# Elliptical cross trainer for the home

**Who and why**
- Adults who want whole-body, low-impact exercise in a living room.
- They stand on two pedals, stride, and work two moving handles.

**Use**
- Users up to 120 kg and 1.55 to 1.90 m tall.
- 30 minutes a day for five years, at about 60 turns a minute.
- Indoors, dry, with sweat and household cleaners.

**Goals**
- Stride of at least 260 mm, without sticking at its ends.
- Foot position adjustable fore and aft over at least 35 mm.
- At least six resistance settings, changed by hand while striding, that stay where set.
- Shows time, speed, distance and a pulse taken from the hands.
- No mains lead; any cells are household types.
- Carries a 74 mm cycle bottle.

**Loads**
- The user's whole weight (1,200 N) on one pedal, without yielding; no sideways tipping, even at the pedal's outer edge.
- 300 N push or pull on any grip.
- 100 N from a hand on the top edge of the display unit.

**Size and handling**
- In use, with everything that swings: at most 1,400 x 750 mm of floor and 1,650 mm high.
- At most 45 kg; one adult can roll it away.
- Takes up 2 mm of uneven floor without tools.
- Largest packed unit within 1,100 x 600 mm, seen from the side; the buyer finishes it with hand tools.

**Standards**
- ISO 20957-1 and -9, home class.

**Volume**
- 20,000 a year.

**Making**
- Our plants and regular suppliers cover most metal and plastic trades: forging, die and sand casting, extrusion, laser cutting, presswork, moulding, machining, tube work, welding, plating, coating, electronics and catalogue parts.

**Design reasoning**

## Design decisions

**1. An oval stride without rails**
- Each side is a four-bar linkage. The rear of a pedal bar rides on a crank pin; its front hangs from a swing arm that continues upward as the handle.
- The alternative is a front crank with the bars rolling on rear rails. For a 260 mm stride, each loaded roller would run over at least 260 mm of rail twice a turn, for 60 x 30 x 365 x 5 = 3.3 million turns. The handles would also need separate links, because the bar's front would then run on a circle. It loses on wear and joints.
- A 145 mm crank gives a 290 mm stride. With its axis 236 mm up, the pin's axis stays at least 91 mm off the floor.

**2. Where 1,200 N goes**
- The bar spans 759 mm between pivots. With the pedal in its rear position and the weight on the heel, 255 mm from the pin, the pin takes 1,200 x 504/759 = 800 N. Forward, on the toes, the arm takes about 910 N.
- The bar is 60 x 30 x 2 box tube, laid flat as a wide pedal seat. At the rear bolt it sees 800 N x 317 mm = 254 N·m, or 87 MPa net of the hole.
- Six welded sleeves in each bar give the pedal three positions over 40 mm and keep its bolts from crushing the tube.
- An upright pivot in a knuckle behind each bar takes up about one degree of welding error, which would otherwise load the bushes on their edges.

**3. The overhung crank**
- The pedal bar's line is 170 mm from the machine's middle. Two 6005 bearings, 36 mm apart, leave room for the pulley. The nearer one carries 800 x 188/36 = 4.2 kN. With a rating of about 10.1 kN, its life is (10.1/4.2)³ = 14 million turns, against 3.3 million needed.
- At the shaft's circlip groove, 800 N x 145 mm gives 116 N·m, reversed each turn. A 20 mm shaft, with a 19 mm groove, would see 172 MPa there before the notch effect, for an estimated fatigue margin of only 1.1 to 1.4. The shaft is therefore 25 mm. Its 23.9 mm groove sees 87 MPa and has (23.9/19)³ = 1.99 times the margin, or about 2.2 to 2.8. This calls for 42CrMo4, quenched and tempered; annealed bar won't do.
- Tapered squares carry torque without play. They are 19 mm across the flats, in 38 mm hubs that need crank arms 50 mm wide. At the hubs' mouths they see 800 N x 125 mm = 100 N·m, or about 117 MPa across the corners, more than the groove. The fatigue margin there has still to be worked out.
- The bearing post is 40 mm across and stands on a 70 mm wide base tube, so its side walls would land on an unsupported 2 mm top wall. A 4 mm plate, 64 mm wide, takes their load out to the base's sides.

**4. Enough flywheel in 45 kg**
- The 5 kg flywheel has an inertia of about 5 x 0.09² = 0.04 kg·m². On the crank it would store 0.8 J at 60 turns a minute.
- A ribbed belt from a 140 mm radius pulley to an 18 mm radius hub speeds it up 7.8 times on the rims. It then stores about 48 J to carry the cranks past dead centre.
- Without an idler the belt would wrap the hub by only 121 degrees. A sprung idler on the slack run adds wrap and takes up belt length.

**5. Braking without mains**
- An electromagnet drawing only 10 W would empty two AA cells, about 6 Wh, in under 40 minutes. Permanent magnets need no supply.
- Four ferrite blocks sit on a hinged carrier beside the rim. A 3 mm aluminium band on the cast iron gives the eddy currents a good conductor.
- The knob has eight notches, 30 degrees apart. Over 210 degrees its drum winds 26 mm of cable, which swings the carrier away by 7.5 degrees. A spring pushes it back, and a stop screw holds a 2 mm gap.

**6. A mast that comes off**
- A one-piece frame would stand about 1 m high, too much for the 600 mm limit. The mast therefore parts 227 mm above the floor, on a 55 mm spigot with four M8 screws. Brake cable and sensor lead part there too.
- A 300 N push on a handle becomes about 570 N at the arm's pivot. With 910 N hanging there as well, the mast's foot sees about 630 N·m, or 109 MPa in 60 x 2.3 tube. Two gussets lead this toward the base tube's side walls.

**7. Room for the hands**
- Straight handles would pass the fixed handlebar with under 20 mm of space. They are cranked 136 mm outward, and 136 mm forward to centre their stroke.
- Their upright grips span about 1.11 to 1.44 m above the floor, for different users.
- A 300 N pull near the top of a handle puts about 166 N·m on the notched welds at the arm's pivot. In a 1.5 mm wall that is 158 MPa, which may limit their life under hard daily pulling. The swing arms therefore have a 2.5 mm wall, for 104 MPa, and the spigots that carry the handles have 4 mm, for 99 MPa at the weld. At their lower bolt holes, 157 N·m could give about 160 MPa net, and at the upper holes in the handles' 1.5 mm wall, 146 N·m could give about 200 MPa; if a fatigue sum fails at either, the bolts must be turned crosswise.
- The fixed handlebar carries steel electrodes for the pulse. Two AA cells supply the console, and a magnet on the pulley closes a reed switch once a turn.
- A wire holder on the mast fits the 74 mm bottle.

**8. Closed sides and steady feet**
- Discs turn with the cranks inside the shroud openings, with a 3 mm gap all round.
- The front caps are rollers. The twelve-sided rear caps hold their tube 1.5 mm off centre, so turning one changes its height by up to 3 mm.
- With a pedal fully forward and in its front setting, a user on the toes stands about 720 mm ahead of the crank axis. Front feet below the mast joint would be 100 mm short of that, so the base tube carries them on to 719 mm. At the pedal's front edge, 1,200 N x 35 mm = 42 N·m then meets about 410 N x 300 mm = 123 N·m from the machine's weight. Ahead of the gussets, the base tube sees about 1,460 N x 138 mm = 201 N·m, or 52 MPa. Behind them it carries up to the mast foot's 630 N·m, or about 160 MPa; fatigue at the gussets' rear welds isn't worked out yet.

## Making
- **Frame and linkage tubes:** sawn or CNC bent, drilled, MIG welded where they join, then powder coated. Bends have a radius of about two diameters or more.
- **Brackets and plates:** blanked, and bent where needed; one thickness each, most with rounded corners.
- **Bearing seats:** bush seats are reamed after welding. The main housing is bored in one pass after welding into the post, so both seats line up.
- **Shaft and crank pins:** turned, with ground running and bearing seats. The mast axle is ground from bright bar; the flywheel axle is only turned.
- **Flywheel:** sand cast, with rim, grooves and seats turned.
- **Covers, discs, pedals, caps and pulley:** injection moulded; 20,000 sets a year justify the tools. They need even walls and draft.
- **Bought:** bearings, bushes, belt, magnets, fasteners, cable coupler, reed switch, display and cell holder.

## Assembly
1. Weld and coat the frame; snap in the housing clips.
2. Fit idler, sensor and brake. Slide in the shaft with its pulley and right bearing, then draw on the left bearing and fit the circlip.
3. Fit flywheel, belt and idler spring.
4. Join cable and lead; screw on the mast with its knob. Add bottle holder, handlebar and console.
5. Close shrouds and foot covers. The foot covers end below the mast joint, so the mast can come off again for packing.
6. Bolt on the stabilizers with their caps.
7. Fit the cranks with their discs, then swing arms, pedal bars, handles, pedals and joint covers.

## Check against the brief

| Target | Verdict |
|---|---|
| Stride 260 mm | Met: 290 mm |
| No sticking at the ends | To be tested |
| Foot adjustment 35 mm | Met: 40 mm |
| Six settings | Met: eight; the notches' hold is to be tested |
| Readings and pulse | Display, sensor and electrodes are drawn; the board's circuit and program aren't in the model yet; pulse accuracy to be tested |
| No mains, household cells | Met: two AA |
| Bottle | Met: holder shaped round 74 mm |
| 1,200 N on one pedal | Main steel sections pass by sums, the bar at 87 of 235 MPa yield; pedal moulding and knuckle to be tested |
| Sideways tipping | Met by sums: 1,200 N x 43 mm = 52 N·m against about 86 N·m from the machine's weight |
| 300 N on any grip | Tubes pass by sums, at up to about 200 of 355 MPa yield; the mast wall at the fixed handlebar is to be tested |
| 100 N on the console | Its steel plate passes at 51 of 235 MPa; the plastic is to be tested |
| Floor 1,400 x 750 mm | Met: about 1,250 x 660 mm with a handle fully forward |
| Height 1,650 mm | Met: 1,465 mm at the top of the handles' swing |
| 45 kg | Met: 41.8 kg |
| Rolling by one adult | To be tested |
| 2 mm uneven floor | 3 mm available; turning by hand to be tested |
| Packed unit 1,100 x 600 mm | Not shown with its packing: the covered base, whose front end reaches about 50 mm past the spigot, is about 980 x 480 mm, the complete mast about 1,070 x 300 mm. If 15 mm an end is too little for carton and padding, the handlebar must be packed loose |
| Finishing with hand tools | Met: only screws, nuts and joints pushed, plugged or hooked together by hand |
| Five years' duty, user height, sweat and cleaners, ISO 20957 | To be tested |

**Weak spots that stay open**
- The levelling caps stay on by grip alone, and turning one lifts the frame slightly. If they pull off in a lifting test, they need a catch.
- The magnet nearest the carrier's hinge opens only to about 5.5 mm, so some drag remains at the easiest setting.
- The idler passes the right crank with about 3 mm, which needs gauging in production.
- Bearing shields are the drive's only seals.
- The grips may be low for the tallest users; if a fitting trial confirms it, the handles must be longer.

**Three tests still hold up release**

A failure in any of them could cause a fall.
- Forward tipping, with a heavy user on the toes of a pedal that is fully forward.
- Endurance of the swing arms' notched welds under hard daily pulling.
- Hold of the crank nuts. Their 22 mm flanges overlap the hubs' 17.5 mm square bores by only about 2 mm at the flats, and not at all at the corners, so they may bed in and let a crank work loose. A 2 mm washer under each, as on the crank pins, would spread the load; the model has none yet.

design.py (build123d, millimetres) builds the pieces and their assembly, and ends with product, the parts list, where each made piece names the folder of its shop programs. Part 1 of 3:

FILE: design.py
"""Rear-drive elliptical cross trainer with a magnetic brake. x runs rearward from the crank axis; the user's left is -y."""
from functools import cache
from math import acos, asin, atan2, cos, degrees, hypot, radians, sin, tan

from build123d import *

O, X, Y, Z = Vector(), Vector(1, 0, 0), Vector(0, 1, 0), Vector(0, 0, 1)
ADD, CUT, KEEP = Mode.ADD, Mode.SUBTRACT, Mode.INTERSECT
SIDES = (-1, 1)


def polar(length, angle):
    return Vector(length, 0).rotate(Axis.Z, angle)


def lean(length, angle):
    """Upward, leaning rearward by angle."""
    return Vector(0, 0, length).rotate(Axis.Y, angle)


def mirrored(half):
    """The corners of an outline that is symmetric about the y axis, from those of its right half."""
    return half + [(-x, y, r) for x, y, r in half[::-1] if x]


# Outlines are lists of corners (x, y, radius); box sections are (width, height, wall); holes are (x, y, diameter).
# Linkage
CRANK_Z, CRANK_R, CRANK_POSE = 236, 145, 14
PIVOT_X, PIVOT_Z, TRACK = -758, 824, 170
BAR_REACH, BAR_RISE = 759, 25
PIN_D, BUSH_D, BUSH_L, BUSH_FLANGE, HUB_D = 19.95, 26, 16, 3, 32  # ISO 2795 flanged bushes 20 x 26 x 16
UPPER_HUB, LOWER_HUB, KNUCKLE_HUB, HUB_OUTBOARD = 92, 53, 70, 19  # lengths
END_PLAY, WAVE_GAP, PRESS, BEARING_FIT = 0.2, 1.5, 0.03, 0.012
WELD_NUTS = {5: (9, 8), 8: (14, 8)}  # round, by their thread: diameter, length

# Frame
BASE, BASE_Z, BASE_ENDS, BOX_R = (70, 30, 2), 45, (-702, 221), 3
BASE_TOP = BASE_Z + BASE[1] / 2
POST, POST_TOP = (70, 40, 2), 365
POST_PLATE, POST_PLATE_T = mirrored([(40, -32, 3), (40, 32, 3)]), 4  # welded all round under the post; it spans the base tube from side wall to side wall
POST_FOOT = BASE_TOP + POST_PLATE_T
BRACE, BRACE_FOOT, BRACE_LEAN = (25, 25, 1.5), 140, 38
RAIL, RAIL_Z, RAIL_FRONT = (40, 20, 1.5), 340, -265
STRIP, BEND_R, PILOT = 3, 3, 3.3
PLATE_Y, PLATE_W, PLATE_SHIFT, PLATE_FOOT, AXLE_SLOT = 44, 60, 10, 42, 10.4
CABLE_EXIT, LEAD_EXIT, GROMMET_HOLE = (70, -18), (-58, 14), 22  # wide enough to draw the cables in with a pull wire

# Stabilizers
TUBE_D, STABILIZER_WALL = 60, 1.5
FRONT_AT, REAR_AT, FRONT_L, REAR_L = Vector(-719, 0, 34), Vector(240, 0, 36), 412, 478
SADDLE_L, SADDLE_ARC, SADDLE_CORNER, SADDLE_BOLTS, SADDLE_LEAN = 184, 160, 15, 72, 60
FRONT_CAP, LEVEL_CAP, LEVEL_COLLAR, LEVEL_FACETS = (68, 45), (74.5, 40), (69.5, 10), 12  # caps and collar: diameter, length
LEVEL_ROOM, LEVEL_OFFSET, LEVEL_GRIP = 65, 1.5, 0.6  # ribs in the room hold the tube off centre, and are squeezed by it
CAP_PLAY, CAP_BOSS, KEEPER, KEEPER_SCREW, KEEPER_LEAN = 0.4, 10, (30, 56), 50, -120  # keeper: crown, brim; its screw: from the tube's end
CRUSH_SLEEVE = (16, 12, -27.3, 28.9)  # carries a carriage bolt's clamp through the tube

# Mast
MAST_WALL, MAST_R, MAST_LEAN = 2.3, 900, 25
MAST_PATH = [Z * 153, Z * -308, Z * -308 - lean(319, -MAST_LEAN)]
STUB_GAP, SPIGOT_D, SPIGOT_WALL, SPIGOT_ENDS, SPIGOT_NUT = 3, 55, 4, (-80, 75), 18.5
GUSSET_ENDS, GUSSET_H, GUSSET_LAP = (-36, 82), 98, 3
GUSSET_KNEE, GUSSET_TOP = (X * -GUSSET_LAP + polar(h, 90 + MAST_LEAN) for h in (22, GUSSET_H))
GUSSET = [(v.X, v.Y, 2) for v in (*(X * x for x in GUSSET_ENDS), Vector(GUSSET_ENDS[1], 5), GUSSET_TOP + X * 14, GUSSET_TOP, GUSSET_KNEE, Vector(GUSSET_ENDS[0], 5))]
MAST_SCREWS = [(X, 20), (X, 60), (-Y, 40), (Y, 40)]  # way out, height over the joint
AXLE_END = TRACK + HUB_OUTBOARD + BUSH_FLANGE + END_PLAY
CROSS_TUBE_END = TRACK + HUB_OUTBOARD - UPPER_HUB - BUSH_FLANGE - WAVE_GAP
AXLE_SEAT, PLUG_WELD = 20, 12  # the axle is plug welded in the middle of the cross tube, where it bears no bending
KNOB_Z, HANDLEBAR_Z, HOLDER_Z, HOLDER_LEAN = 109, 185, -166, 3.8  # above the axle
HANDLEBAR_SCREWS, COUPLER = 22, (14, 30)
CABLE_JOINT, CABLE_BRACKET, CABLE_HOOK, LEAD_JOINT = Vector(6, 8, 50), (12, 48, 1.5), (7, 16), Vector(-6, -8, 80)  # over the mast's joint; bracket: width, length, wall

# Swing arms and handles
ARM_D, ARM_WALL, HANDLE_WALL, ARM_R, COPE = 32, 2.5, 1.5, 950, 8
ARM_KNEE = Z * -315
ARM_END = ARM_KNEE - lean(334, -15)
ARM_PATH = [Z * -COPE, ARM_KNEE, ARM_END + lean(COPE, -15)]
ARM_SPIGOT, HANDLE_BOLTS, HANDLE_HOLES = (28.6, 4, 104), (45, 82), [(-X, 8.5), (X, 6.5)]
NECK_HOLE = (8.3, 8.3, 0.5)  # takes the square neck of a carriage bolt or sleeve bolt
HANDLE_R, HANDLE_FOOT, HANDLE_KNEE, HANDLE_CRANK, HANDLE_TOP = 65, 22, 161, (209, 67, 45), 618  # crank: length, bend, splay
SLEEVE_BORE, SLEEVE_L, PLUG_DEPTH = 8.2, 59.7, 18

# Fixed handlebar
GRIP_D, GRIP_WALL, GRIP_R, GRIP_Y = 25, 2, 52, 122
GRIP_KNEE, GRIP_WAY = lean(201, 55), lean(1, -49)
GRIP_END = GRIP_KNEE + GRIP_WAY * 233
GRIP_PATH = [GRIP_END - Y * GRIP_Y, GRIP_KNEE - Y * GRIP_Y, Y * -GRIP_Y, Y * GRIP_Y, GRIP_KNEE + Y * GRIP_Y, GRIP_END + Y * GRIP_Y]
PAD, PAD_T, PAD_AT, PAD_SPLAY, PAD_RIM = (50, 15.5), 4, 120, 36, 5  # half axes of the oval
ELECTRODE, ELECTRODE_T, ELECTRODE_GAP, PAD_LEAD = (43, 10.5), 0.4, 10, 14
CLAMP_PLATE, CLAMP_T = mirrored([(24, -32.5, 12), (24, 32.5, 12)]), 6
CLAMP_COVER, CLAMP_COVER_H = mirrored([(29, -36.5, 12), (29, 36.5, 12)]), 44

# Pedal bars, measured from the crank pin
BAR, BAR_ENDS = (60, 30, 2), (-741, -35)
BAR_SLEEVE = (12, 9)  # keeps the pedal bolts from crushing the bar
EAR = [(-16, 16, 14), (-16, -10, 12), (27, -37, 6), (60, -37, 4), (60, -13, 4), (30, -13, 10), (16, 16, 14)]
FORK_LEG, FORK_GAP = [(-HUB_D / 2, -22, 0), (-HUB_D / 2, 22, 0), (-34, 22, 10), (-62, 10, 9), (-62, -10, 9), (-34, -22, 10)], 33.5
FORK_BOLT, FORK_SCREW, FORK_NUT, EAR_HOLE = -50, -30, 16, (0, 0, 8.4)
BAR_BUSH, BAR_BOSS = (12, 15, 12, 18, 1.5), 20  # flanged bush: bore, outside, length, flange, its thickness; the tube that seats two of them
PEDAL_SLEEVE = (8.6, 12, 4, 20, 1)  # as a flanged bush; it passes a pedal bolt's clamp through the plastic
PEDAL_AT, PEDAL_OUT, PEDAL_RISE, PEDAL_WEDGE, PEDAL_BOLTS, PEDAL_STEP = -425, 6, 13, 2.5, 88, 20
PEDAL = [(-147, -70, 12), (10, -72, 500), (177, -64, 14), (203, 0, 130), (180, 64, 14), (-145, 68, 12), (-170, 0, 150)]
PEDAL_FLOOR, PEDAL_SKIRT, PEDAL_WALL, PEDAL_GRIP, TREAD_PITCH = 3.5, 12, 30, PEDAL_SLEEVE[2] - PEDAL_SLEEVE[4], 8
TREADS = [[(-127, -48), (-146, -5), (-134, 42), (-104, 40), (-88, 13), (-63, -6), (-24, -20), (-20, -48), (-60, -57)],
          [(-94, 52), (-40, 54), (10, 45), (13, 6), (-2, -22), (-28, -4), (-70, 16)],
          [(0, -56), (10, -32), (66, -6), (68, 14), (48, 27), (54, 49), (128, 51), (160, 36), (172, -2), (153, -42), (87, -57), (30, -58)]]

# Drive
SHAFT_D, SHAFT_RELIEF, SHAFT_COLLAR, COLLAR_END, SHAFT_END = 25, 24.7, 30, 38.5, 79  # diameters; half lengths
SHAFT_SQUARE, TAPER, DRAW, RUN_OUT = 19, 2, 2, 4  # square taper: flats at the hub's mouth, degrees a side, room to draw the hub on, radius at the flats' ends
HOUSING_D, HOUSING_L, MAIN_BEARING = 55, 48, (25, 32, 47, 12)  # ball bearing 6005: pressed on the shaft, sliding in the housing
BORE_CLIP = (49.5, 1.75, 1.85)  # DIN 472 for 47: groove diameter, ring, groove width
CRANK_HUB_D, CRANK_HUB_Y, CRANK_HUB_L, CRANK_Y = 38, 45, 22, 55
CRANK_ARM, CROSS_ARM, CRANK_END, DISC_SCREWS = (50, 20, 2), (30, 20, 1.5), 165, (65, 112)
CRANK_FACE = CRANK_Y + CRANK_ARM[1] / 2
PIN_FOOT, PIN_SHOULDER, PIN_THREAD = CRANK_FACE - CRANK_ARM[1], TRACK + KNUCKLE_HUB / 2 + BUSH_FLANGE + END_PLAY, 16
PIN_BODY, PIN_STEP = 28, TRACK - KNUCKLE_HUB / 2 - BUSH_FLANGE - WAVE_GAP
FLANGE_D, FLANGE_Y, FLANGE_BOLTS = 104, 33, 42
BELT_Y, BELT_W, BELT_T, RIB_PITCH, RIBS, GROOVE = 31, 14, 2.5, 2.34, 6, (2.05, 2.1, 0.5)  # belt section PJ, ISO 9982
PULLEY_R, PULLEY_W, PULLEY_WEB = 140, 18, 4
SENSOR_AT, SENSOR_R, SENSOR_ANGLE = Vector(-POST[0] / 2, 14, CRANK_Z - 95), 101, 186
FLYWHEEL_AT, FLYWHEEL_R, FLYWHEEL_Y, FLYWHEEL_RIM = Vector(-245, 0, 200), 112, -8, (15, 36)  # rim: deep, wide
BAND_T, BAND_SEAM, BAND_SCREWS, BAND_HALVES = 3, 0.5, (5, 90, 175), (0, 180)  # the aluminium band that the eddy currents run in; seam and screws in degrees
RIM_SCREWS = [a + turn for turn in BAND_HALVES for a in BAND_SCREWS]
FLYWHEEL_HUB, FLYWHEEL_END, SMALL_R, SMALL_BEARING = 42, 39, 18, (10, 15.1, 26, 8)  # ball bearing 6000
FLYWHEEL_AXLE = (13, 58)  # diameter, half length
IDLER_PIVOT, IDLER_R, IDLER_SWING = FLYWHEEL_AT + Vector(23, 0, 50), 17, 15  # the swing takes up 8 mm of belt each way
IDLER_HOLES = [(0, 0, 12.2), (39, -17, 10.2)]
IDLER_SHIM = (15, 10.2, 2)  # one on each side of the roller; the one under the bolt's head keeps its tip clear of the disc
IDLER_AT = IDLER_PIVOT + Vector(IDLER_HOLES[1][0], 0, IDLER_HOLES[1][1])
HOOK_EDGE, HOOK_Y, HOOK_D, HOOK_REACH = 10, 27, 8, STRIP + 2.1  # the spring's holes in the plate's foot and the arm's tab, behind their front edges; its hooks reach through them
PLATE_FRONT = PLATE_SHIFT - PLATE_W / 2
IDLER_TAB, TAB_BEND, TAB_L = [FLYWHEEL_AT.X + PLATE_FRONT + x - IDLER_PIVOT.X for x in (0, 22)], -11, 26
IDLER_ARM = [(IDLER_TAB[1], TAB_BEND, 0), (IDLER_TAB[1], TAB_BEND + 2, 1.5), (6, -12.5, 6), (49, -33, 10), (49, -5, 10), (6, 15, 12), (IDLER_TAB[0], 10, 8), (IDLER_TAB[0], TAB_BEND, 0)]
IDLER_HOOK = Vector(FLYWHEEL_AT.X + PLATE_FRONT + (HOOK_EDGE - HOOK_D / 2) / 2, HOOK_Y, IDLER_PIVOT.Z + TAB_BEND - BEND_R - HOOK_REACH)
IDLER_SPRING = (20, 2.8, RAIL_Z - STRIP + HOOK_REACH - IDLER_HOOK.Z)  # outside, wire, length over the hooks; pulls 210 N, which tensions the belt to 300 N

# Brake, measured from the flywheel's axis
MAGNET, MAGNET_GAP, FACETS, FACET_STEP = (25, 30, 10), 2, 4, 15  # the poles alternate
CARRIER_R, CARRIER_W, CARRIER_LEAD, CARRIER_TOP, EYE_D, EYE_ARC = FLYWHEEL_R + BAND_T + MAGNET_GAP + MAGNET[2], 30, 35, 92, 8.3, 280
EYE_ANGLE = -FACET_STEP * (FACETS - 1)
EYE_AT = polar(CARRIER_R + STRIP + EYE_D / 2, EYE_ANGLE) + polar(CARRIER_LEAD, EYE_ANGLE - 90)
EYE_HEIGHT = FLYWHEEL_AT.Z + EYE_AT.Y - BASE_TOP
BRACKET_LEG, BRACKET_GAP = mirrored([(11, 0, 0), (11, EYE_HEIGHT + 11, 10)]), CARRIER_W + 0.6
STOP_Z, STOP_SLOT, CABLE_Z, CABLE_D = 60, (6.6, 11), 80, 1.2
BRAKE_SPRING = (10, 1, POST[0] / -2 - 10.4 - FLYWHEEL_AT.X - CARRIER_R - STRIP)

# Knob, measured from the mast's axis
KNOB_BOX, KNOB_BOX_ENDS, KNOB_D, KNOB_ENDS, KNOB_RIBS = mirrored([(27.5, -25.5, 5), (27.5, 25.5, 5)]), (15, 47), 62, (47.5, 80), 14
LEVELS, LEVEL_STEP, INDEX_ANGLE = 8, 30, 195
DETENT_R, DETENT_Z, DETENT_BALL, NOTCH_DEPTH, KNOB_STOP, KNOB_SCREW = 18.5, 61.5, 8, 1.4, 26, 19  # stop: half its angle
DETENT_SPRING, DRUM_FOOT, DRUM_D, DRUM_SHAFT, STEM = (7.6, 0.9, 12.7), 20, 13, 15, (10.5, 8.5)
KNOB_TURN, WIND_R, WIND_Z = (LEVELS - 1) * LEVEL_STEP, (DRUM_D + CABLE_D) / 2, DRUM_FOOT + 2
KNOB_WINDOW, KNOB_WINDOW_AT, SHEATH_SEAT = 36, -6, -13.5  # in the mast, for the drum and the seat of the cable's sheath
CABLE_PULL = round(radians(KNOB_TURN) * WIND_R, 1)
BRAKE_SWING = round(degrees(CABLE_PULL / (CABLE_Z - EYE_AT.Y)), 1)

# Mouldings
DRAFT, WALL, BIG_WALL = 1.5, 2.5, 3
DISC_R, DISC_Y, DISC_RIM, DISC_PIN_HOLE, DISC_RINGS = 186, 78, 60, 29.5, (126, 178, 13)  # rings: first, last, count
SHROUD_FOOT, OPENING_R, RING = 25, 189, (201, 66)  # raised ring: radius, height
DRUM_AT, DRUM_ROUND, DRUM_SIDE = (8, 226), (151, -4, 88), 61  # rounded rim: its centre and radius
NOSE = {0: [(-411, 308, 8), (-438, 172, 24), (-310, 0, 8), (150, 0, 8), (150, 390, 8), (106, 477, 26), (-150, 474, 800)],  # outlines by their height over the parting
        50: [(-404, 296, 8), (-431, 173, 24), (-303, 6, 8), (108, 6, 8), (108, 385, 8), (58, 461, 26), (-146, 459, 660)],
        55: [(-408, 196, 8), (-414, 177, 14), (-292, 12, 8), (70, 12, 8), (70, 380, 8), (34, 425, 20), (-150, 404, 500)]}
BULGE = {52: [(-376, 176, 40), (-298, 10, 8), (0, 10, 8), (0, 366, 8), (-168, 366, 60)],
         64: [(-328, 176, 36), (-262, 20, 8), (-10, 20, 8), (-10, 334, 8), (-165, 334, 60)]}
STRIPE = [(-402, 183, 1), (-229, 314, 1), (-220, 331, 1), (-402, 194, 1)]
TAIL = (221, 56, 45)  # rear end, half width, corner
LIP, LIP_H, LIP_FOOT, RAIL_POST, RAIL_POST_L = (1.6, 2.9), 2.5, 160, (-190, RAIL_Z + RAIL[1] / 2), 31  # a tongue in the seam, measured in from the skin; a post against the top rail
LEFT_SCREWS, RIGHT_SCREWS, BASE_SCREWS, SHROUD_JOINT = [(-123, 420), (226, 285), (214, 134)], [(79, 449), (-385, 280)], (102, -240), 18
FOOT_COVER = {0: [(-657, 193, 8), (-614, 0, 8), (-394, 0, 8), (-556, 189, 35)],
              43: [(-624, 187, 8), (-583, 6, 8), (-406, 6, 8), (-558, 184, 32)],
              46: [(-615, 182, 8), (-576, 11, 8), (-417, 11, 8), (-560, 179, 28)]}
FOOT_PANEL, FOOT_SCREWS = [(-607, 175, 4), (-576, 36, 4), (-470, 36, 4), (-566, 172, 20)], (163, -505)
PIVOT_COVER_R, PIVOT_COVER_ENDS, PIVOT_PEGS = (24.5, 23.5), (-38, 74, -38, 112), [(-19.6, 96), (19.6, 96), (54, -20.6), (54, 20.6)]  # along the hub, along the arm
PIVOT_HOOK = (30, 34, -19, -7)  # under the hub: from, to, its back, its catch
FRONT_COVER, FRONT_COVER_W = [(-25, 25, 24), (-25, -44, 6), (120, -44, 6), (99, -4, 14), (36, -4, 45), (19, 25, 22)], 38
FRONT_COVER_SCREWS, FRONT_DOME = [(3, -31), (81, -25)], (22, 49)  # dome: radius, top
REAR_COVER, REAR_COVER_R, REAR_COVER_ENDS, REAR_SLOT = [(-76, -35, 5), (0, -35, 5), (0, 35, 5), (-76, 35, 5)], 23, (-58, 48), (60, 8)
HUMPS = [([(-69, -28, 12), (20, -33, 4), (20, 33, 4), (-69, 28, 12)], -40, 27, 210), ([(-64, -17, 12), (20, -23, 4), (20, 23, 4), (-64, 17, 12)], -44, 35, 105)]  # outline, crest, top, radius

# Console, measured from the middle of its face
CONSOLE_AT, CONSOLE_TILT, FACE_H, BACK_H, PANEL_H = Vector(-786, 0, 1096), 45, 14, 20, 15
CONSOLE = mirrored([(0, -128, 300), (92.5, -108, 20), (92.5, 122, 18)])
KEY_PANEL = mirrored([(0, -127, 300), (91.5, -107, 19), (91.5, -43, 7), (50, -43, 7), (42, -53, 5)])
WINDOW, WINDOW_Y, SLOTS, GROOVE_Y = (118, 58), 50, (76, 68), (-43, -28)
KEYS = [mirrored([(17, -96, 1), (29, -81, 1)]), *([(s * 25, -92, 1), (s * 51, -92, 1), (s * 60, -81, 1), (s * 34, -81, 1)] for s in SIDES)]
SWITCHES, SWITCH_H, KEYPAD_FEET = [(-42, -86.5), (0, -87), (42, -86.5)], 5.4, [(-57, -94), (57, -94), (-22, -81), (22, -81)]
BOARD, BOARD_CORNER, BOARD_Y, BOARD_TOP, BOARD_SCREWS = (140, 38, 1.6), 2, -80, 0.5, [(s * 65.5, y) for s in SIDES for y in (-66, -94)]
PLUGS = {"pulse": (-50, -67), "sensor": (0, -67), "display": (28, -67), "cells": (50, -67)}  # under the board
CASE_SCREWS, PANEL_SCREWS = [(s * 81, y) for s in SIDES for y in (104, -85)], [(-80, -56), (80, -56), (0, -110)]
BAY, BAY_Y, LID_SCREWS = (62, 36, 18), 62, 38
CONSOLE_PLATE, CONSOLE_PLATE_T, LEAD_HOLE = mirrored([(47, -119, 40), (47, -20, 8)]), 2.5, (0, -74, 24)
CONSOLE_SCREWS = [(s * 38, y) for s in SIDES for y in (-74, -30)]

# Bottle holder
WIRE_D, HOLDER_PLATE, HOLDER_T, HOLDER_SCREWS = 4, mirrored([(20, -18, 3), (20, 18, 3)]), 2, 9
HOLDER_HALF = [((12, 28, 42), 0), ((-2, 16, 33), 7), ((-2, 16, -24), 20), ((6, 16, -101), 7), ((65, 32, -82), 7), ((67, 32, -18), 7)]  # corners and bend radii, round a 74 mm cycle bottle
HOLDER_WIRE = [*((Vector(x, -y, z), r) for (x, y, z), r in HOLDER_HALF), (Vector(100, 0, -18), 33), *((Vector(p), r) for p, r in HOLDER_HALF[::-1])]


def at(point, along=Z, x=None):
    """A place whose z axis points along a direction."""
    return Plane(Vector(point), x_dir=x, z_dir=along).location


def point(place, *xyz):
    return (place * Pos(*xyz)).position


SIDE = Rot(90, 0, 0)  # stands a side view upright, its z toward the user's left
MAST = Pos(PIVOT_X, 0, PIVOT_Z)
FOOT = Pos(MAST_PATH[-1]) * Rot(0, -MAST_LEAN, 0)  # on the mast
STUB_L = (point(MAST * FOOT, O).Z - BASE_TOP) / cos(radians(MAST_LEAN))
STUB_X = point(MAST * FOOT, 0, 0, -STUB_L).X
STUB_SCREW = (FOOT_SCREWS[0] - BASE_TOP) / cos(radians(MAST_LEAN)) - STUB_L

FACE = at(CONSOLE_AT, lean(1, CONSOLE_TILT), Y)
MAST_TOP = MAST.inverse() * FACE * Pos(0, 0, -FACE_H - BACK_H - CONSOLE_PLATE_T)
KNOB = at(Z * KNOB_Z, X, Y)
HOLDER = Pos(TUBE_D / 2 + MAST_R * (1 - cos(radians(HOLDER_LEAN))) + 0.2, 0, HOLDER_Z) * Rot(0, -HOLDER_LEAN, 0)
PADS = [at(GRIP_KNEE + GRIP_WAY * PAD_AT + Y * s * GRIP_Y, Y.cross(GRIP_WAY) * cos(radians(PAD_SPLAY)) + Y * s * sin(radians(PAD_SPLAY)), GRIP_WAY) for s in SIDES]
PEDAL_SEAT = Rot(0, PEDAL_WEDGE, 0) * Pos(0, PEDAL_OUT, -PEDAL_RISE)  # the bar's top, under the left pedal


# Features
def outline(corners, inset=0):
    with BuildSketch() as sketch:
        with BuildLine():
            FilletPolyline([c[:2] for c in corners], radius=[c[2] for c in corners], close=True)
        make_face()
        if inset:
            offset(amount=-inset)
    return sketch.face()

def rectangle(w, h, r, x=0, y=0):
    return [(x + i * w / 2, y + j * h / 2, r) for i, j in ((-1, -1), (1, -1), (1, 1), (-1, 1))]


def prism(corners, z0, z1, draft=0, inset=0, edge=0):
    """An outline raised from z0 to z1; it narrows by draft on the way, and its far edge may be rounded."""
    with BuildPart() as p:
        extrude(outline(corners, inset), abs(z1 - z0), taper=draft)
        if edge:
            fillet(p.faces().sort_by(Axis.Z)[-1].edges(), edge)
        if z1 < z0:
            mirror(about=Plane.XY, mode=Mode.REPLACE)
    return Pos(0, 0, z0) * p.part


def rod(start, along, d, length, draft=0):
    """A cylinder, or a cone that widens by draft."""
    plane = Plane(Vector(start), z_dir=along)
    return Solid.make_cone(d / 2, d / 2 + length * tan(radians(draft)), length, plane) if draft else Solid.make_cylinder(d / 2, length, plane)


def drill(start, along, d, length, draft=0):
    add(rod(start, along, d, length, draft), mode=CUT)


def turned(corners):
    """A profile of (radius, z) or (radius, z, fillet) revolved about z."""
    with BuildPart() as p:
        revolve(Plane.XZ * outline([(*c, 0)[:3] for c in corners]), Axis.Z)
    return p.part


def ring(outer, inner, length, z=0):
    return turned([(inner / 2, z), (outer / 2, z), (outer / 2, z + length), (inner / 2, z + length)])


def box_tube(section, z0, z1):
    with BuildPart() as p:
        for inset, mode in ((0, ADD), (section[2], CUT)):
            add(prism(rectangle(*section[:2], BOX_R), z0, z1, inset=inset), mode=mode)
    return p.part


def bent(corners, radius, d, wall=0):
    with BuildPart() as p:
        with BuildLine() as path:
            FilletPolyline(corners, radius=radius)
        with BuildSketch(Plane(corners[0], z_dir=corners[1] - corners[0])):
            Circle(d / 2)
            if wall:
                Circle(d / 2 - wall, mode=CUT)
        sweep(path=path.wire())
    return p.part


def plate(corners, thickness, holes=()):
    with BuildPart() as p:
        add(prism(corners, 0, thickness))
        for x, y, d in holes:
            drill((x, y), Z, d, thickness)
    return p.part


def channel(gap, legs, width):
    """A bent strip: its web lies on z = 0, its legs rise at both ends of y."""
    with BuildPart() as p:
        for t, mode in ((STRIP, ADD), (0, CUT)):
            half = [(gap / 2 + t, STRIP - t, BEND_R + t), (gap / 2 + t, legs, 0)]
            add(Plane.YZ * prism(mirrored(half), -width / 2, width / 2), mode=mode)
    return p.part


def rib(a, b, root, tip, t=2):
    """A drafted wall from a to b, t thick at its root."""
    a, way, thin = Vector(a), Vector(b) - Vector(a), t / 2 - abs(tip - root) * tan(radians(0.6))
    return at(a, way, Z.cross(way)) * prism(mirrored([(t / 2, root, 0), (thin, tip, 0)]), 0, way.length)


def shell(body, wall, *kept):
    """A body less the room inside it; bosses and ribs stay."""
    with BuildPart() as room:
        add(body(wall))
        if kept:
            add(kept, mode=CUT)
    with BuildPart() as p:
        add(body(0))
        add(room.part, mode=CUT)
    return p.part


def boss(x, y, z, d):
    return rod((x, y, z), Z, d, 90, 0.5)


def well(x, y, z, screw=4.2):
    """The cored recess and the clearance hole for a pan head screw, over a floor that starts at z."""
    drill((x, y, z + WALL), Z, 2 * screw + 0.2, 90, 0.5)
    drill((x, y, z), Z, screw + 0.4, WALL)


def pilot(x, y, z, depth, screw=4.2):
    """The cored hole that a tapping screw cuts its thread in."""
    drill((x, y, z), Z, round(0.83 * screw, 1), depth, -0.5)


def crowned(sections, inset):
    """A side that swells from the parting to a crease, and a bevel from the crease to a flat."""
    (_, rim), (high, crease), (top, flat) = sections.items()
    middle = [tuple(a + (b - a) * 0.32 for a, b in zip(*pair)) for pair in zip(rim, crease)]
    faces = [Pos(0, 0, z) * outline(c, inset) for z, c in ((0, rim), ((high - inset) / 2, middle), (high - inset, crease), (top - inset, flat))]
    with BuildPart() as p:
        loft(faces[:3])
        loft(faces[2:], ruled=True)
    return p.part


def flipped(part, plane=Plane.XY):
    return part.mirror(plane)


# Frame
BASE_HOLES = [(STUB_X, 0, 24), (*CABLE_EXIT, GROMMET_HOLE), (*LEAD_EXIT, GROMMET_HOLE)]
BASE_PILOTS = (*BASE_SCREWS, FOOT_SCREWS[1])
POST_HOLES = [(FLYWHEEL_AT.Z + STOP_Z, FLYWHEEL_Y, -1, 7), (FLYWHEEL_AT.Z + CABLE_Z, FLYWHEEL_Y, -1, 10), (FLYWHEEL_AT.Z + CABLE_Z, FLYWHEEL_Y, 1, 7), (SENSOR_AT.Z + 22, SENSOR_AT.Y, -1, PILOT)]  # z, y, wall, d


def make_base_tube():
    with BuildPart() as p:
        add(Plane.YZ * box_tube(BASE, *BASE_ENDS))
        for seat in (FRONT_AT, REAR_AT):
            drill(seat - Vector(0, BASE[0], BASE_Z), Y, TUBE_D + 2 * STRIP, 2 * BASE[0])
        for x, y, d in BASE_HOLES:
            drill((x, y), Z, d, BASE[1])
        for x in BASE_PILOTS:
            drill((x, -BASE[0]), Y, PILOT, 2 * BASE[0])
    return p.part


def make_saddle():
    with BuildPart() as p:
        add(SIDE * ring(TUBE_D + 2 * STRIP, TUBE_D, SADDLE_L, -SADDLE_L / 2))
        for s in SIDES:
            add(Rot(0, s * SADDLE_ARC / 2, 0) * prism(rectangle(200, SADDLE_L, SADDLE_CORNER, -s * 100), -100, 100), mode=KEEP)
            drill(Y * s * SADDLE_BOLTS, Z, 9, TUBE_D)
    return p.part


def make_mast_stub():
    with BuildPart() as p:
        add(ring(TUBE_D, TUBE_D - 2 * MAST_WALL, STUB_L + 20 - STUB_GAP, -STUB_L - 20))
        split(bisect_by=Plane(Z * -STUB_L, z_dir=lean(1, MAST_LEAN)))
        drill((0, -TUBE_D, STUB_SCREW), Y, 4.5, 2 * TUBE_D)
    return p.part


def make_mast_spigot():
    with BuildPart() as p:
        add(ring(SPIGOT_D, SPIGOT_D - 2 * SPIGOT_WALL, SPIGOT_ENDS[1] - SPIGOT_ENDS[0], SPIGOT_ENDS[0]))
        for way, z in MAST_SCREWS:
            drill(Z * z, way, WELD_NUTS[8][0], TUBE_D)
        drill((0, -TUBE_D, STUB_SCREW), Y, 4, 2 * TUBE_D)
    return p.part


def make_gusset():
    return plate(GUSSET, STRIP)


def make_post_plate():
    return plate(POST_PLATE, POST_PLATE_T)


def make_post():
    with BuildPart() as p:
        add(box_tube(POST, POST_FOOT, POST_TOP))
        drill((0, -POST[1], CRANK_Z), Y, HOUSING_D, 2 * POST[1])
        for z, y, wall, d in POST_HOLES:
            drill((0, y, z), X * wall, d, POST[0])
    return p.part


BRACE_L = (BRACE_FOOT - POST[0] / 2) / sin(radians(BRACE_LEAN))


def make_brace():
    with BuildPart() as p:
        add(box_tube(BRACE, -30, BRACE_L + 30))
        split(bisect_by=Plane(O, z_dir=lean(1, BRACE_LEAN)))
        split(bisect_by=Plane(Z * BRACE_L, z_dir=lean(1, BRACE_LEAN + 90)))
    return p.part


def make_top_rail():
    return box_tube(RAIL, 0, -RAIL_FRONT - POST[0] / 2)


CLIP_GROOVES = [s * (HOUSING_L / 2 - MAIN_BEARING[3] - BORE_CLIP[2] / 2) - BORE_CLIP[2] / 2 for s in SIDES]


def make_bearing_housing():
    with BuildPart() as p:
        add(ring(HOUSING_D, MAIN_BEARING[2] + BEARING_FIT, HOUSING_L, -HOUSING_L / 2))
        for z in CLIP_GROOVES:
            drill(Z * z, Z, BORE_CLIP[0], BORE_CLIP[2])
    return p.part


PLATE_H = RAIL_Z - BASE_TOP
PIVOT_HOLE = (IDLER_PIVOT.X - FLYWHEEL_AT.X, IDLER_PIVOT.Z - FLYWHEEL_AT.Z, 8.4)


def make_flywheel_plate():
    with BuildPart() as p:
        add(Pos(PLATE_SHIFT, 0) * channel(PLATE_H - 2 * STRIP, PLATE_FOOT, PLATE_W))
        add(prism(rectangle(PLATE_W, AXLE_SLOT, 5.1, (AXLE_SLOT - PLATE_W) / 2), 0, STRIP), mode=CUT)
        drill(PIVOT_HOLE[:2], Z, PIVOT_HOLE[2], STRIP)
        drill((PLATE_FRONT + HOOK_EDGE, 0, PLATE_Y + STRIP - HOOK_Y), Y, HOOK_D, PLATE_H)
    return p.part


def make_brake_bracket():
    with BuildPart() as p:
        add(channel(BRACKET_GAP, 50, 50))
        add(Plane.XZ * prism(BRACKET_LEG, -50, 50), mode=KEEP)
        drill((0, -50, EYE_HEIGHT), Y, 8.2, 100)
    return p.part


# Stabilizers
BOLT_HOLES = [(Y * s * SADDLE_BOLTS, way, d) for way, d in ((-Z, 8.5), (Z, CRUSH_SLEEVE[0])) for s in SIDES]  # middle, way out, d
KEEPER_HOLES = [(Y * s * (FRONT_L / 2 - KEEPER_SCREW), lean(1, KEEPER_LEAN - SADDLE_LEAN), PILOT) for s in SIDES]


def neck_hole(middle, way):
    add(at(middle, way, Y) * prism(rectangle(*NECK_HOLE), 0, TUBE_D), mode=CUT)


def stabilizer(length, holes):
    with BuildPart() as p:
        add(SIDE * ring(TUBE_D, TUBE_D - 2 * STABILIZER_WALL, length, -length / 2))
        for hole in holes:
            drill(*hole, TUBE_D)
        for s in SIDES:
            neck_hole(Y * s * SADDLE_BOLTS, -Z)
    return p.part


def make_front_stabilizer():
    return stabilizer(FRONT_L, BOLT_HOLES + KEEPER_HOLES)


def make_rear_stabilizer():
    return stabilizer(REAR_L, BOLT_HOLES)


def make_crush_sleeve():
    outer, inner, low, top = CRUSH_SLEEVE
    return ring(outer, inner, top - low, low)


def make_front_cap():
    """Rolls on the stabilizer; a boss inside takes the keeper."""
    d, length = FRONT_CAP
    floor = length - BIG_WALL
    with BuildPart() as p:
        add(turned([(0, 0), (d / 2, 0), (d / 2 - 0.5, length, 1.5), (0, length)]))
        drill(Z * floor, -Z, TUBE_D + CAP_PLAY, floor, 0.5)
        add(rod(Z * (floor - CAP_BOSS), Z, 8.4, CAP_BOSS, 0.5))
        pilot(0, 0, floor - CAP_BOSS, CAP_BOSS + 1)
    return p.part


def make_levelling_cap():
    """Pushed on; it turns stiffly, and each facet gives another height."""
    (d, length), (collar_d, collar) = LEVEL_CAP, LEVEL_COLLAR
    floor = length - BIG_WALL
    ribs = [rib(polar(25, a), polar(TUBE_D, a), length, 2 - collar, 3) for a in range(0, 360, 360 // LEVEL_FACETS)]
    with BuildPart() as p:
        with BuildSketch():
            RegularPolygon(d / 2, LEVEL_FACETS, rotation=180 / LEVEL_FACETS)
        extrude(amount=length, taper=0.6)
        add(turned([(0, 0), (d, 0), (d / 2 - 2.5, length), (30, length), (29, length - 0.8), (0, length - 0.8)]), mode=KEEP)
        add(rod(O, -Z, collar_d, collar, -1))
        add(rod(Z * -collar, Z, LEVEL_ROOM, floor + collar, -0.6) - ribs, mode=CUT)
        drill((LEVEL_OFFSET, 0, floor), -Z, TUBE_D - LEVEL_GRIP, floor + collar)
        drill((LEVEL_OFFSET, 0, 5 - collar), -Z, TUBE_D - LEVEL_GRIP, 3, 12)  # lead-in
    return p.part


def make_keeper():
    (crown, brim), top = KEEPER, KEEPER_SCREW + 2.6 + BIG_WALL - CAP_BOSS + CAP_PLAY
    r = crown / 2
    return turned([(2.3, 0), (r - 1, 0, 2), (r, top - BIG_WALL, 1), (brim / 2, top - BIG_WALL), (brim / 2, top), (r - WALL, top, 2), (r - 1 - WALL, BIG_WALL, 1), (2.3, BIG_WALL)])


# Mast
MAST_WINDOWS = [(Z * (KNOB_Z + KNOB_WINDOW_AT), X, KNOB_WINDOW), *((O, Y * s, HUB_D) for s in SIDES)]
MAST_HOLES = [*((point(KNOB, 0, KNOB_SCREW, 0), X * s, 4.5) for s in SIDES),
              *((point(HOLDER, -TUBE_D / 2, 0, s * HOLDER_SCREWS), lean(1, 90 - HOLDER_LEAN), WELD_NUTS[5][0]) for s in SIDES),
              *((point(FOOT, Z * z), way.rotate(Axis.Y, -MAST_LEAN), 9) for way, z in MAST_SCREWS)]  # middle, way out, d


def make_mast():
    with BuildPart() as p:
        add(bent(MAST_PATH, MAST_R, TUBE_D, MAST_WALL))
        for hole in MAST_WINDOWS + MAST_HOLES:
            drill(*hole, TUBE_D)
    return p.part


HEAD_TOP = Plane(MAST_TOP).intersect(Axis.Z).Z
HEAD_HOLES = [(HANDLEBAR_Z, 8), *((HANDLEBAR_Z + s * HANDLEBAR_SCREWS, COUPLER[0]) for s in SIDES)]


def make_mast_head():  # the mast's slanted end is a tube of its own, welded on behind the console
    with BuildPart() as p:
        add(ring(TUBE_D, TUBE_D - 2 * MAST_WALL, 2 * TUBE_D, MAST_PATH[0].Z))
        split(bisect_by=Plane(MAST_TOP), keep=Keep.BOTTOM)
        for z, d in HEAD_HOLES:
            drill(Z * z, -X, d, TUBE_D)
    return p.part


def make_cross_tube():
    with BuildPart() as p:
        add(ring(HUB_D, AXLE_SEAT, 2 * CROSS_TUBE_END, -CROSS_TUBE_END))
        drill(X * -HUB_D, X, PLUG_WELD, 2 * HUB_D)
    return p.part


def make_mast_axle():
    with BuildPart() as p:
        Cylinder(PIN_D / 2, 2 * AXLE_END)
        for s in SIDES:
            drill(Z * s * AXLE_END, Z * -s, 8, 18)
            drill(Z * s * AXLE_END, Z * -s, 6.8, 22)
    return p.part


def make_console_plate():
    return plate(CONSOLE_PLATE, CONSOLE_PLATE_T, [LEAD_HOLE, *((x, y, 4.5) for x, y in CONSOLE_SCREWS)])


MAST_SEAT = (Y * -TUBE_D, Y, TUBE_D + 0.2, 2 * TUBE_D)  # the coated mast, as mouldings sit on it


def make_holder_wire():
    return bent([p for p, _ in HOLDER_WIRE], [r for _, r in HOLDER_WIRE[1:-1]], WIRE_D)


def make_holder_plate():
    return plate(HOLDER_PLATE, HOLDER_T, [(0, s * HOLDER_SCREWS, 5.5) for s in SIDES])


# Fixed handlebar
GRIP_HOLES = [(O, X, 8), *((point(pad, X * x), Plane(pad).z_dir * way, d) for pad in PADS for x, way, d in ((0, 1, 9), (0, -1, 4.5), (PAD_LEAD, 1, 4), (-PAD_LEAD, 1, 4)))]


def make_handlebar():
    with BuildPart() as p:
        add(bent(GRIP_PATH, GRIP_R, GRIP_D, GRIP_WALL))
        for hole in GRIP_HOLES:
            drill(*hole, GRIP_D)
    return p.part


def make_clamp_plate():
    return plate(CLAMP_PLATE, CLAMP_T, [(0, 0, 4), *((0, s * HANDLEBAR_SCREWS, 8.5) for s in SIDES)])


CLAMP_NOTCH = mirrored([(GRIP_D / 2 + 1.2, -1, 0), (GRIP_D / 2 + 0.5, GRIP_D + 1, 12)])
CLAMP_SEAT = GRIP_D + CLAMP_T - 0.5


def make_clamp_cover():
    with BuildPart() as p:
        add(shell(lambda t: prism(CLAMP_COVER, 0, CLAMP_COVER_H - t, 1, t, 4 - t), WALL, boss(0, 0, CLAMP_SEAT, 12.5)))
        add(Plane.YZ * prism(CLAMP_NOTCH, -40, 40), mode=CUT)
        well(0, 0, CLAMP_SEAT)
    return p.part


def plug(head, bore, depth):
    """A soft, hollow stem whose three barbs are squeezed by a tube, under a head whose profile ends on the axis."""
    r, top = bore / 2, head[-1][1]
    fins = [(r + dr, k * depth / 3 - depth + dz) for k in range(3) for dr, dz in ((-1.2, 0), (0.6, 1.8), (0.6, 2.4), (-1.2, 2.6))]
    return turned([(r - 3, -depth), *fins, (r - 1.2, 0), *head, (0, top - 2), (r - 3.3, min(top - 2, head[-2][1] - 2))])


def make_bar_plug():
    return plug([(GRIP_D / 2, 0), (GRIP_D / 2 - 0.05, 2, 0.6), (0, 2)], GRIP_D - 2 * GRIP_WALL, PLUG_DEPTH)


def make_handle_plug():
    return plug([(24, 0), (24, 1), (18, 4), (0, 5.5)], ARM_D - 2 * HANDLE_WALL, PLUG_DEPTH)


def wrap(half_axes, r0, r1, draft=0):
    """An oval that lies round the handlebar between two radii."""
    with BuildPart() as p:
        for z, narrow in ((PAD_RIM, 0), (GRIP_D, draft * (GRIP_D - PAD_RIM) * tan(radians(1)))):
            with BuildSketch(Plane.XY.offset(z)):
                Ellipse(*(a - narrow for a in half_axes))
        loft()
        add(Plane.YZ * ring(2 * r1, 2 * r0, 200, -100), mode=KEEP)
    return p.part


PAD_R = GRIP_D / 2 + PAD_T
PAD_HOLES = [(X * s * PAD_LEAD, Z, 3, PAD_R) for s in SIDES]  # for the electrodes' leads


def make_pulse_pad():
    foot = GRIP_WALL + 0.9 - GRIP_D / 2
    with BuildPart() as p:
        add(wrap(PAD, GRIP_D / 2, PAD_R, 1))
        add(wrap([a + 0.2 for a in ELECTRODE], PAD_R - ELECTRODE_T, PAD_R + 1), mode=CUT)
        add(rod(Z * foot, Z, 8.4, PAD_R - foot - 2, 0.5))  # stands on the tube's far wall
        pilot(0, 0, foot, PAD_R - foot - 3)
        for hole in PAD_HOLES:
            drill(*hole)
    return p.part


def make_electrode():
    with BuildPart() as p:
        add(wrap(ELECTRODE, PAD_R - ELECTRODE_T, PAD_R))
        split(bisect_by=Plane.YZ.offset(ELECTRODE_GAP / 2))
    return p.part


# Swing arms and handles
def make_swing_arm():
    with BuildPart() as p:
        add(bent(ARM_PATH, ARM_R, ARM_D, ARM_WALL))
        for hub in (O, ARM_END):
            drill(hub - Y * ARM_D, Y, HUB_D, 2 * ARM_D)
    return p.part


def make_arm_spigot():
    d, wall, top = ARM_SPIGOT
    with BuildPart() as p:
        add(ring(d, d - 2 * wall, top - COPE - 2, COPE + 2))
        drill(Y * -ARM_D, Y, HUB_D, 2 * ARM_D)
        for z in HANDLE_BOLTS:
            drill((-ARM_D, 0, z), X, HANDLE_HOLES[0][1], 2 * ARM_D)
            neck_hole(Z * z, -X)
    return p.part

def make_upper_hub():
    return ring(HUB_D, BUSH_D - PRESS, UPPER_HUB)


def make_lower_hub():
    return ring(HUB_D, BUSH_D - PRESS, LOWER_HUB)


def make_knuckle_hub():
    return ring(HUB_D, BUSH_D - PRESS, KNUCKLE_HUB)


def make_pivot_sleeve():
    return ring(PIN_D, SLEEVE_BORE, SLEEVE_L)


def handle_path(side):
    length, bend, splay = HANDLE_CRANK
    elbow = Z * HANDLE_KNEE + lean(length, -bend).rotate(Axis.Z, -side * splay)
    return [Z * HANDLE_FOOT, Z * HANDLE_KNEE, elbow, Vector(elbow.X, elbow.Y, HANDLE_TOP)]

def handle(side):
    with BuildPart() as p:
        add(bent(handle_path(side), HANDLE_R, ARM_D, HANDLE_WALL))
        add([rod(Z * z, way, d, ARM_D) for z in HANDLE_BOLTS for way, d in HANDLE_HOLES], mode=CUT)
        for z in HANDLE_BOLTS:
            neck_hole(Z * z, -X)
    return p.part


def make_left_handle():
    return handle(-1)


def make_right_handle():
    return handle(1)


PIVOT_OPENINGS = [(O, X), (Y * -100, Y)]


@cache
def pivot_cover_body(t):
    (hub, arm), (out, inner, low, high) = PIVOT_COVER_R, PIVOT_COVER_ENDS
    with BuildPart() as p:
        add(Plane.YZ * turned([(0, out + t), (4, out + t), (hub - 8 - t / 2, out + 2 + t, 9 - t), (hub - t, out + 7 + t / 2, 4 - t), (hub - t, inner - 13 - t / 2), (hub - 5 - t / 2, inner - 0.5 - t), (0, inner + 1 - t)]))
        add(Rot(-90, 0, 0) * turned([(0, low - 1 + t), (arm - 3 - t, low + t, 3 - t), (arm - t, low + 14), (arm - t, high - 1 - t, 5 - t), (0, high + 1 - t)]))
        add(prism(rectangle(26, 76, 11, 0, sum(HANDLE_BOLTS) / 2 + 2), 15, 30.5 - t, 12, t, 4 - t))
        split(bisect_by=Plane.XY)
    return p.part


def hook_room(z0, z1):
    start, end, back, _ = PIVOT_HOOK
    return prism(rectangle(end - start + 1, 60, 0, (start + end) / 2, back - 30), z0, z1)


def pivot_cover(pegs):
    """The pegs locate the halves; a barbed hook on one catches in a window of the other."""
    *ends, back, catch = PIVOT_HOOK
    hook = [(back + 1.4, catch - 3), (back + 1.8, 14.5), (back - 0.5, 13), (back - 4, 5), (back - 4, 0), (back, 0), (back, catch), (back - 2.5, catch), (back - 2.5, catch - 0.5), (back, catch - 3)]
    with BuildPart() as p:
        add(shell(pivot_cover_body, WALL, *(boss(x, y, 0, 5.4) for x, y in PIVOT_PEGS)))
        for start, way in PIVOT_OPENINGS:
            drill(start, way, ARM_D + 0.3, 300)
        for x, y in PIVOT_PEGS:
            add(rod((x, y), -Z, 2.7, 5)) if pegs else drill((x, y), Z, 2.6, 6)
        add(Plane.YZ * prism([(*c, 0) for c in hook], *ends)) if pegs else add(hook_room(-catch - 0.2, 3.2 - catch), mode=CUT)
    return p.part


def make_pivot_cover_pegs():
    return pivot_cover(True)


def make_pivot_cover_sockets():
    return flipped(pivot_cover(False))


# Pedal bars
PEDAL_HOLES = [PEDAL_AT + s * PEDAL_BOLTS + k * PEDAL_STEP for s in SIDES for k in (-1, 0, 1)]
BAR_HOLES = [(FORK_BOLT, BAR_BOSS), *((x, BAR_SLEEVE[0]) for x in PEDAL_HOLES)]
COVER_HOLE = (FRONT_COVER_SCREWS[1][0] - BAR_REACH, FRONT_COVER_SCREWS[1][1] + BAR_RISE, 14)


def make_pedal_bar():
    with BuildPart() as p:
        add(Plane.YZ * box_tube(BAR, *BAR_ENDS))
        for x, d in BAR_HOLES:
            drill((x, 0, -BAR[1]), Z, d, 2 * BAR[1])
        drill((COVER_HOLE[0], -BAR[0], COVER_HOLE[1]), Y, COVER_HOLE[2], 2 * BAR[0])
    return p.part


def make_bar_sleeve():
    return ring(*BAR_SLEEVE, BAR[1])


def make_bar_boss():
    return ring(BAR_BOSS, BAR_BUSH[1] - PRESS, BAR[1])


def make_ear():
    return plate(EAR, STRIP, [EAR_HOLE])


def make_knuckle_fork():
    with BuildPart() as p:
        add(at(X * -HUB_D / 2, -X, Y) * channel(FORK_GAP, 60, 60))
        add(prism(FORK_LEG, -50, 50), mode=KEEP)
        for x, d in ((FORK_BOLT, 8.2), (FORK_SCREW, WELD_NUTS[5][0])):
            drill((x, 0, -50), Z, d, 100)
    return p.part


def make_knuckle_sleeve():
    return ring(BAR_BUSH[0] - 0.05, SLEEVE_BORE, FORK_GAP)


PEDAL_NOTCH = mirrored([(BAR[0] / 2 + 3, -40, 0), (BAR[0] / 2 + 1, 0, 1)])


@cache
def make_left_pedal():
    bolts = [point(PEDAL_SEAT, s * PEDAL_BOLTS, 0, PEDAL_GRIP) for s in SIDES]
    with BuildSketch() as tread:
        for patch in TREADS:
            with BuildLine():
                Spline(patch, periodic=True)
            make_face()
        with GridLocations(TREAD_PITCH, 0, 45, 1):
            Rectangle(TREAD_PITCH / 2, 200, mode=CUT)
    with BuildPart() as p:
        add(prism(PEDAL, -PEDAL_SKIRT, PEDAL_WALL, DRAFT))
        add(prism(PEDAL, PEDAL_WALL, 0, 1, 3.8), mode=CUT)
        add(prism(PEDAL, -PEDAL_SKIRT, -PEDAL_FLOOR, DRAFT, 3.3) - [rib((x, -80), (x, 80), -2, 1 - PEDAL_SKIRT, 2.4) for x in range(-132, 170, 22)], mode=CUT)  # ribs
        add(Plane.XZ * prism([(-150, 31, 0), (90, 3, 400), (250, 3, 0), (250, 31, 0)], 0, 90), mode=CUT)  # the outer wall falls toward the heel
        add(Plane.XZ * prism([(142, 31, 0), (168, 3, 6), (250, 3, 0), (250, 31, 0)], 0, -90), mode=CUT)
        extrude([f for f in tread.faces() if f.bounding_box().size.X > 3.5], 1.5)
        for y in SIDES:
            add(rib((-155, PEDAL_OUT + 22 * y), (175, PEDAL_OUT + 22 * y), -2, -26, 2.6))
        add([rod((b.X, b.Y, -26), Z, PEDAL_SLEEVE[3] + 7, 24, 0.5) for b in bolts])
        add(PEDAL_SEAT * Plane.YZ.location * prism(PEDAL_NOTCH, -250, 250), mode=CUT)
        for b in bolts:
            drill(b, lean(1, PEDAL_WEDGE), PEDAL_SLEEVE[3] + 0.4, 20, PEDAL_WEDGE + 1)
            drill(b + Z, -Z, PEDAL_SLEEVE[1] + 0.4, 10)
    return p.part


def make_right_pedal():
    return flipped(make_left_pedal(), Plane.XZ)


ARM_WINDOW = (rectangle(64, 50, 3, -6, 23), 0, 28, DRAFT)
BAR_WINDOW = (rectangle(60, BAR[1] + 1.2, 0.2, 120, -BAR_RISE), 0, BAR[0] / 2, 1)


@cache
def front_cover_body(t):
    r, top = FRONT_DOME
    with BuildPart() as p:
        add(prism(FRONT_COVER, 0, FRONT_COVER_W - t, 1, t, 4 - t))
        add(turned([(0, 30), (r - t, 30), (r - 1 - t, 41.5 - t, 3 - t), (r - 3.5 - t, 42 - t), (r - 6 - t / 2, top - 2.5 - t, 6), (9, top - t), (0, top - t)]))
    return p.part


def front_cover(wells):
    with BuildPart() as p:
        add(shell(front_cover_body, WALL, *(boss(x, y, 0, 12.5 if wells else 8.4) for x, y in FRONT_COVER_SCREWS)))
        for window in (ARM_WINDOW, BAR_WINDOW):
            add(prism(*window), mode=CUT)
        for x, y in FRONT_COVER_SCREWS:
            well(x, y, 0) if wells else pilot(x, y, 0, FRONT_COVER_W - 4)
    return p.part


def make_front_cover_wells():
    return front_cover(True)


def make_front_cover_bosses():
    return flipped(front_cover(False))


REAR_WINDOW = (rectangle(30, BAR[0] + 1.4, 0.2, -85), 0, BAR[1] / 2 + 0.3, 1)
BACK_WINDOW = (rectangle(20, REAR_SLOT[0], 0.2, REAR_COVER_R), 0, REAR_SLOT[1] / 2, 3)
FORK_TOP, COVER_SEAT = FORK_GAP / 2 + STRIP, FORK_NUT + WELD_NUTS[5][1]


@cache
def rear_cover_body(t):
    r, (out, inner) = REAR_COVER_R, REAR_COVER_ENDS
    with BuildPart() as p:
        add(Rot(-90, 0, 0) * turned([(0, out + t), (10, out + 0.5 + t), (18 - t / 2, out + 5 + t, 10), (r - t, out + 12 + t / 2, 3), (r - t, inner - 1 - t, 3 - t), (0, inner - t)]))
        split(bisect_by=Plane.XY)
        add(prism(REAR_COVER, 0, 19 - t, DRAFT, t, 3 - t))
        for corners, x, top, crown in HUMPS:
            add(prism(corners, 12, 40, 5, t) & rod((x, -50, top - crown), Y, 2 * (crown - t), 100) & prism(rectangle(100, 100, 0, 9 - t - 50), 0, 50))
    return p.part


@cache
def make_rear_cover_left():
    with BuildPart() as p:
        add(shell(rear_cover_body, WALL, boss(FORK_SCREW, 0, COVER_SEAT, 14)))
        add([prism(*REAR_WINDOW), prism(*BACK_WINDOW)], mode=CUT)
        drill(O, Y, HUB_D + 1, 100)
        well(FORK_SCREW, 0, COVER_SEAT, 5)
    return p.part


def make_rear_cover_right():
    return flipped(make_rear_cover_left(), Plane.XZ)


# Cranks and drive
CIRCLIP = (23.9, 1.2, 1.3)  # DIN 471 for 25: groove diameter, ring, groove width
CRANK_HUB_END = CRANK_HUB_Y + CRANK_HUB_L
SQUARE_END = CRANK_HUB_END - 2.5
SHAFT_SEATS = [(-HOUSING_L / 2 - 5, MAIN_BEARING[3] - HOUSING_L / 2), (HOUSING_L / 2 - MAIN_BEARING[3], HOUSING_L / 2)]


def flat_at(y):
    """From the shaft's axis to a flat of the taper."""
    return SHAFT_SQUARE / 2 - (y - CRANK_HUB_Y) * tan(radians(TAPER))


def make_crank_shaft():
    r, slim, ((a, b), (c, d)), root = (SHAFT_D + BEARING_FIT) / 2, SHAFT_RELIEF / 2, SHAFT_SEATS, CRANK_HUB_Y - DRAW - RUN_OUT
    tip = [(slim, SQUARE_END), (5, SQUARE_END), (5, SHAFT_END - 1), (4, SHAFT_END), (0, SHAFT_END)]
    seats = [(slim, a - 1), (r, a), (r, b), (slim, b + 1), (slim, c - 1), (r, c), (r, d)]
    flat = [(flat_at(root), root, RUN_OUT), (SHAFT_D, root, 0), (SHAFT_D, CRANK_HUB_END, 0), (flat_at(CRANK_HUB_END), CRANK_HUB_END, 0)]
    with BuildPart() as p:
        add(turned([*seats, (SHAFT_COLLAR / 2, d), (SHAFT_COLLAR / 2, COLLAR_END), (slim, COLLAR_END), *tip, *((x, -z) for x, z in tip[::-1])]))
        add(ring(30, CIRCLIP[0], CIRCLIP[2], -d - CIRCLIP[2]), mode=CUT)
        add([Rot(0, 0, turn) * Rot(s * 90, 0, 0) * prism(flat, -SHAFT_D, SHAFT_D) for s in SIDES for turn in range(0, 360, 90)], mode=CUT)
    return p.part


FLANGE_HOLES = [(*tuple(polar(FLANGE_BOLTS, a))[:2], 6.5) for a in range(45, 360, 90)]


def make_shaft_flange():
    with BuildPart() as p:
        add(ring(FLANGE_D, SHAFT_COLLAR, STRIP))
        for x, y, d in FLANGE_HOLES:
            drill((x, y), Z, d, STRIP)
    return p.part


def make_crank_hub():
    with BuildPart() as p:
        add(rod(O, Z, CRANK_HUB_D, CRANK_HUB_L))
        loft([Pos(0, 0, y - CRANK_HUB_Y) * outline(rectangle(2 * flat_at(y), 2 * flat_at(y), 0.5)) for y in (CRANK_HUB_Y, CRANK_HUB_END)], mode=CUT)
    return p.part


CRANK_HOLES, DISC_HOLES = [(0, CRANK_HUB_D), (CRANK_R, PIN_BODY)], [(Z, 4.5), (-Z, 9)]  # a disc screw's head passes the inner wall
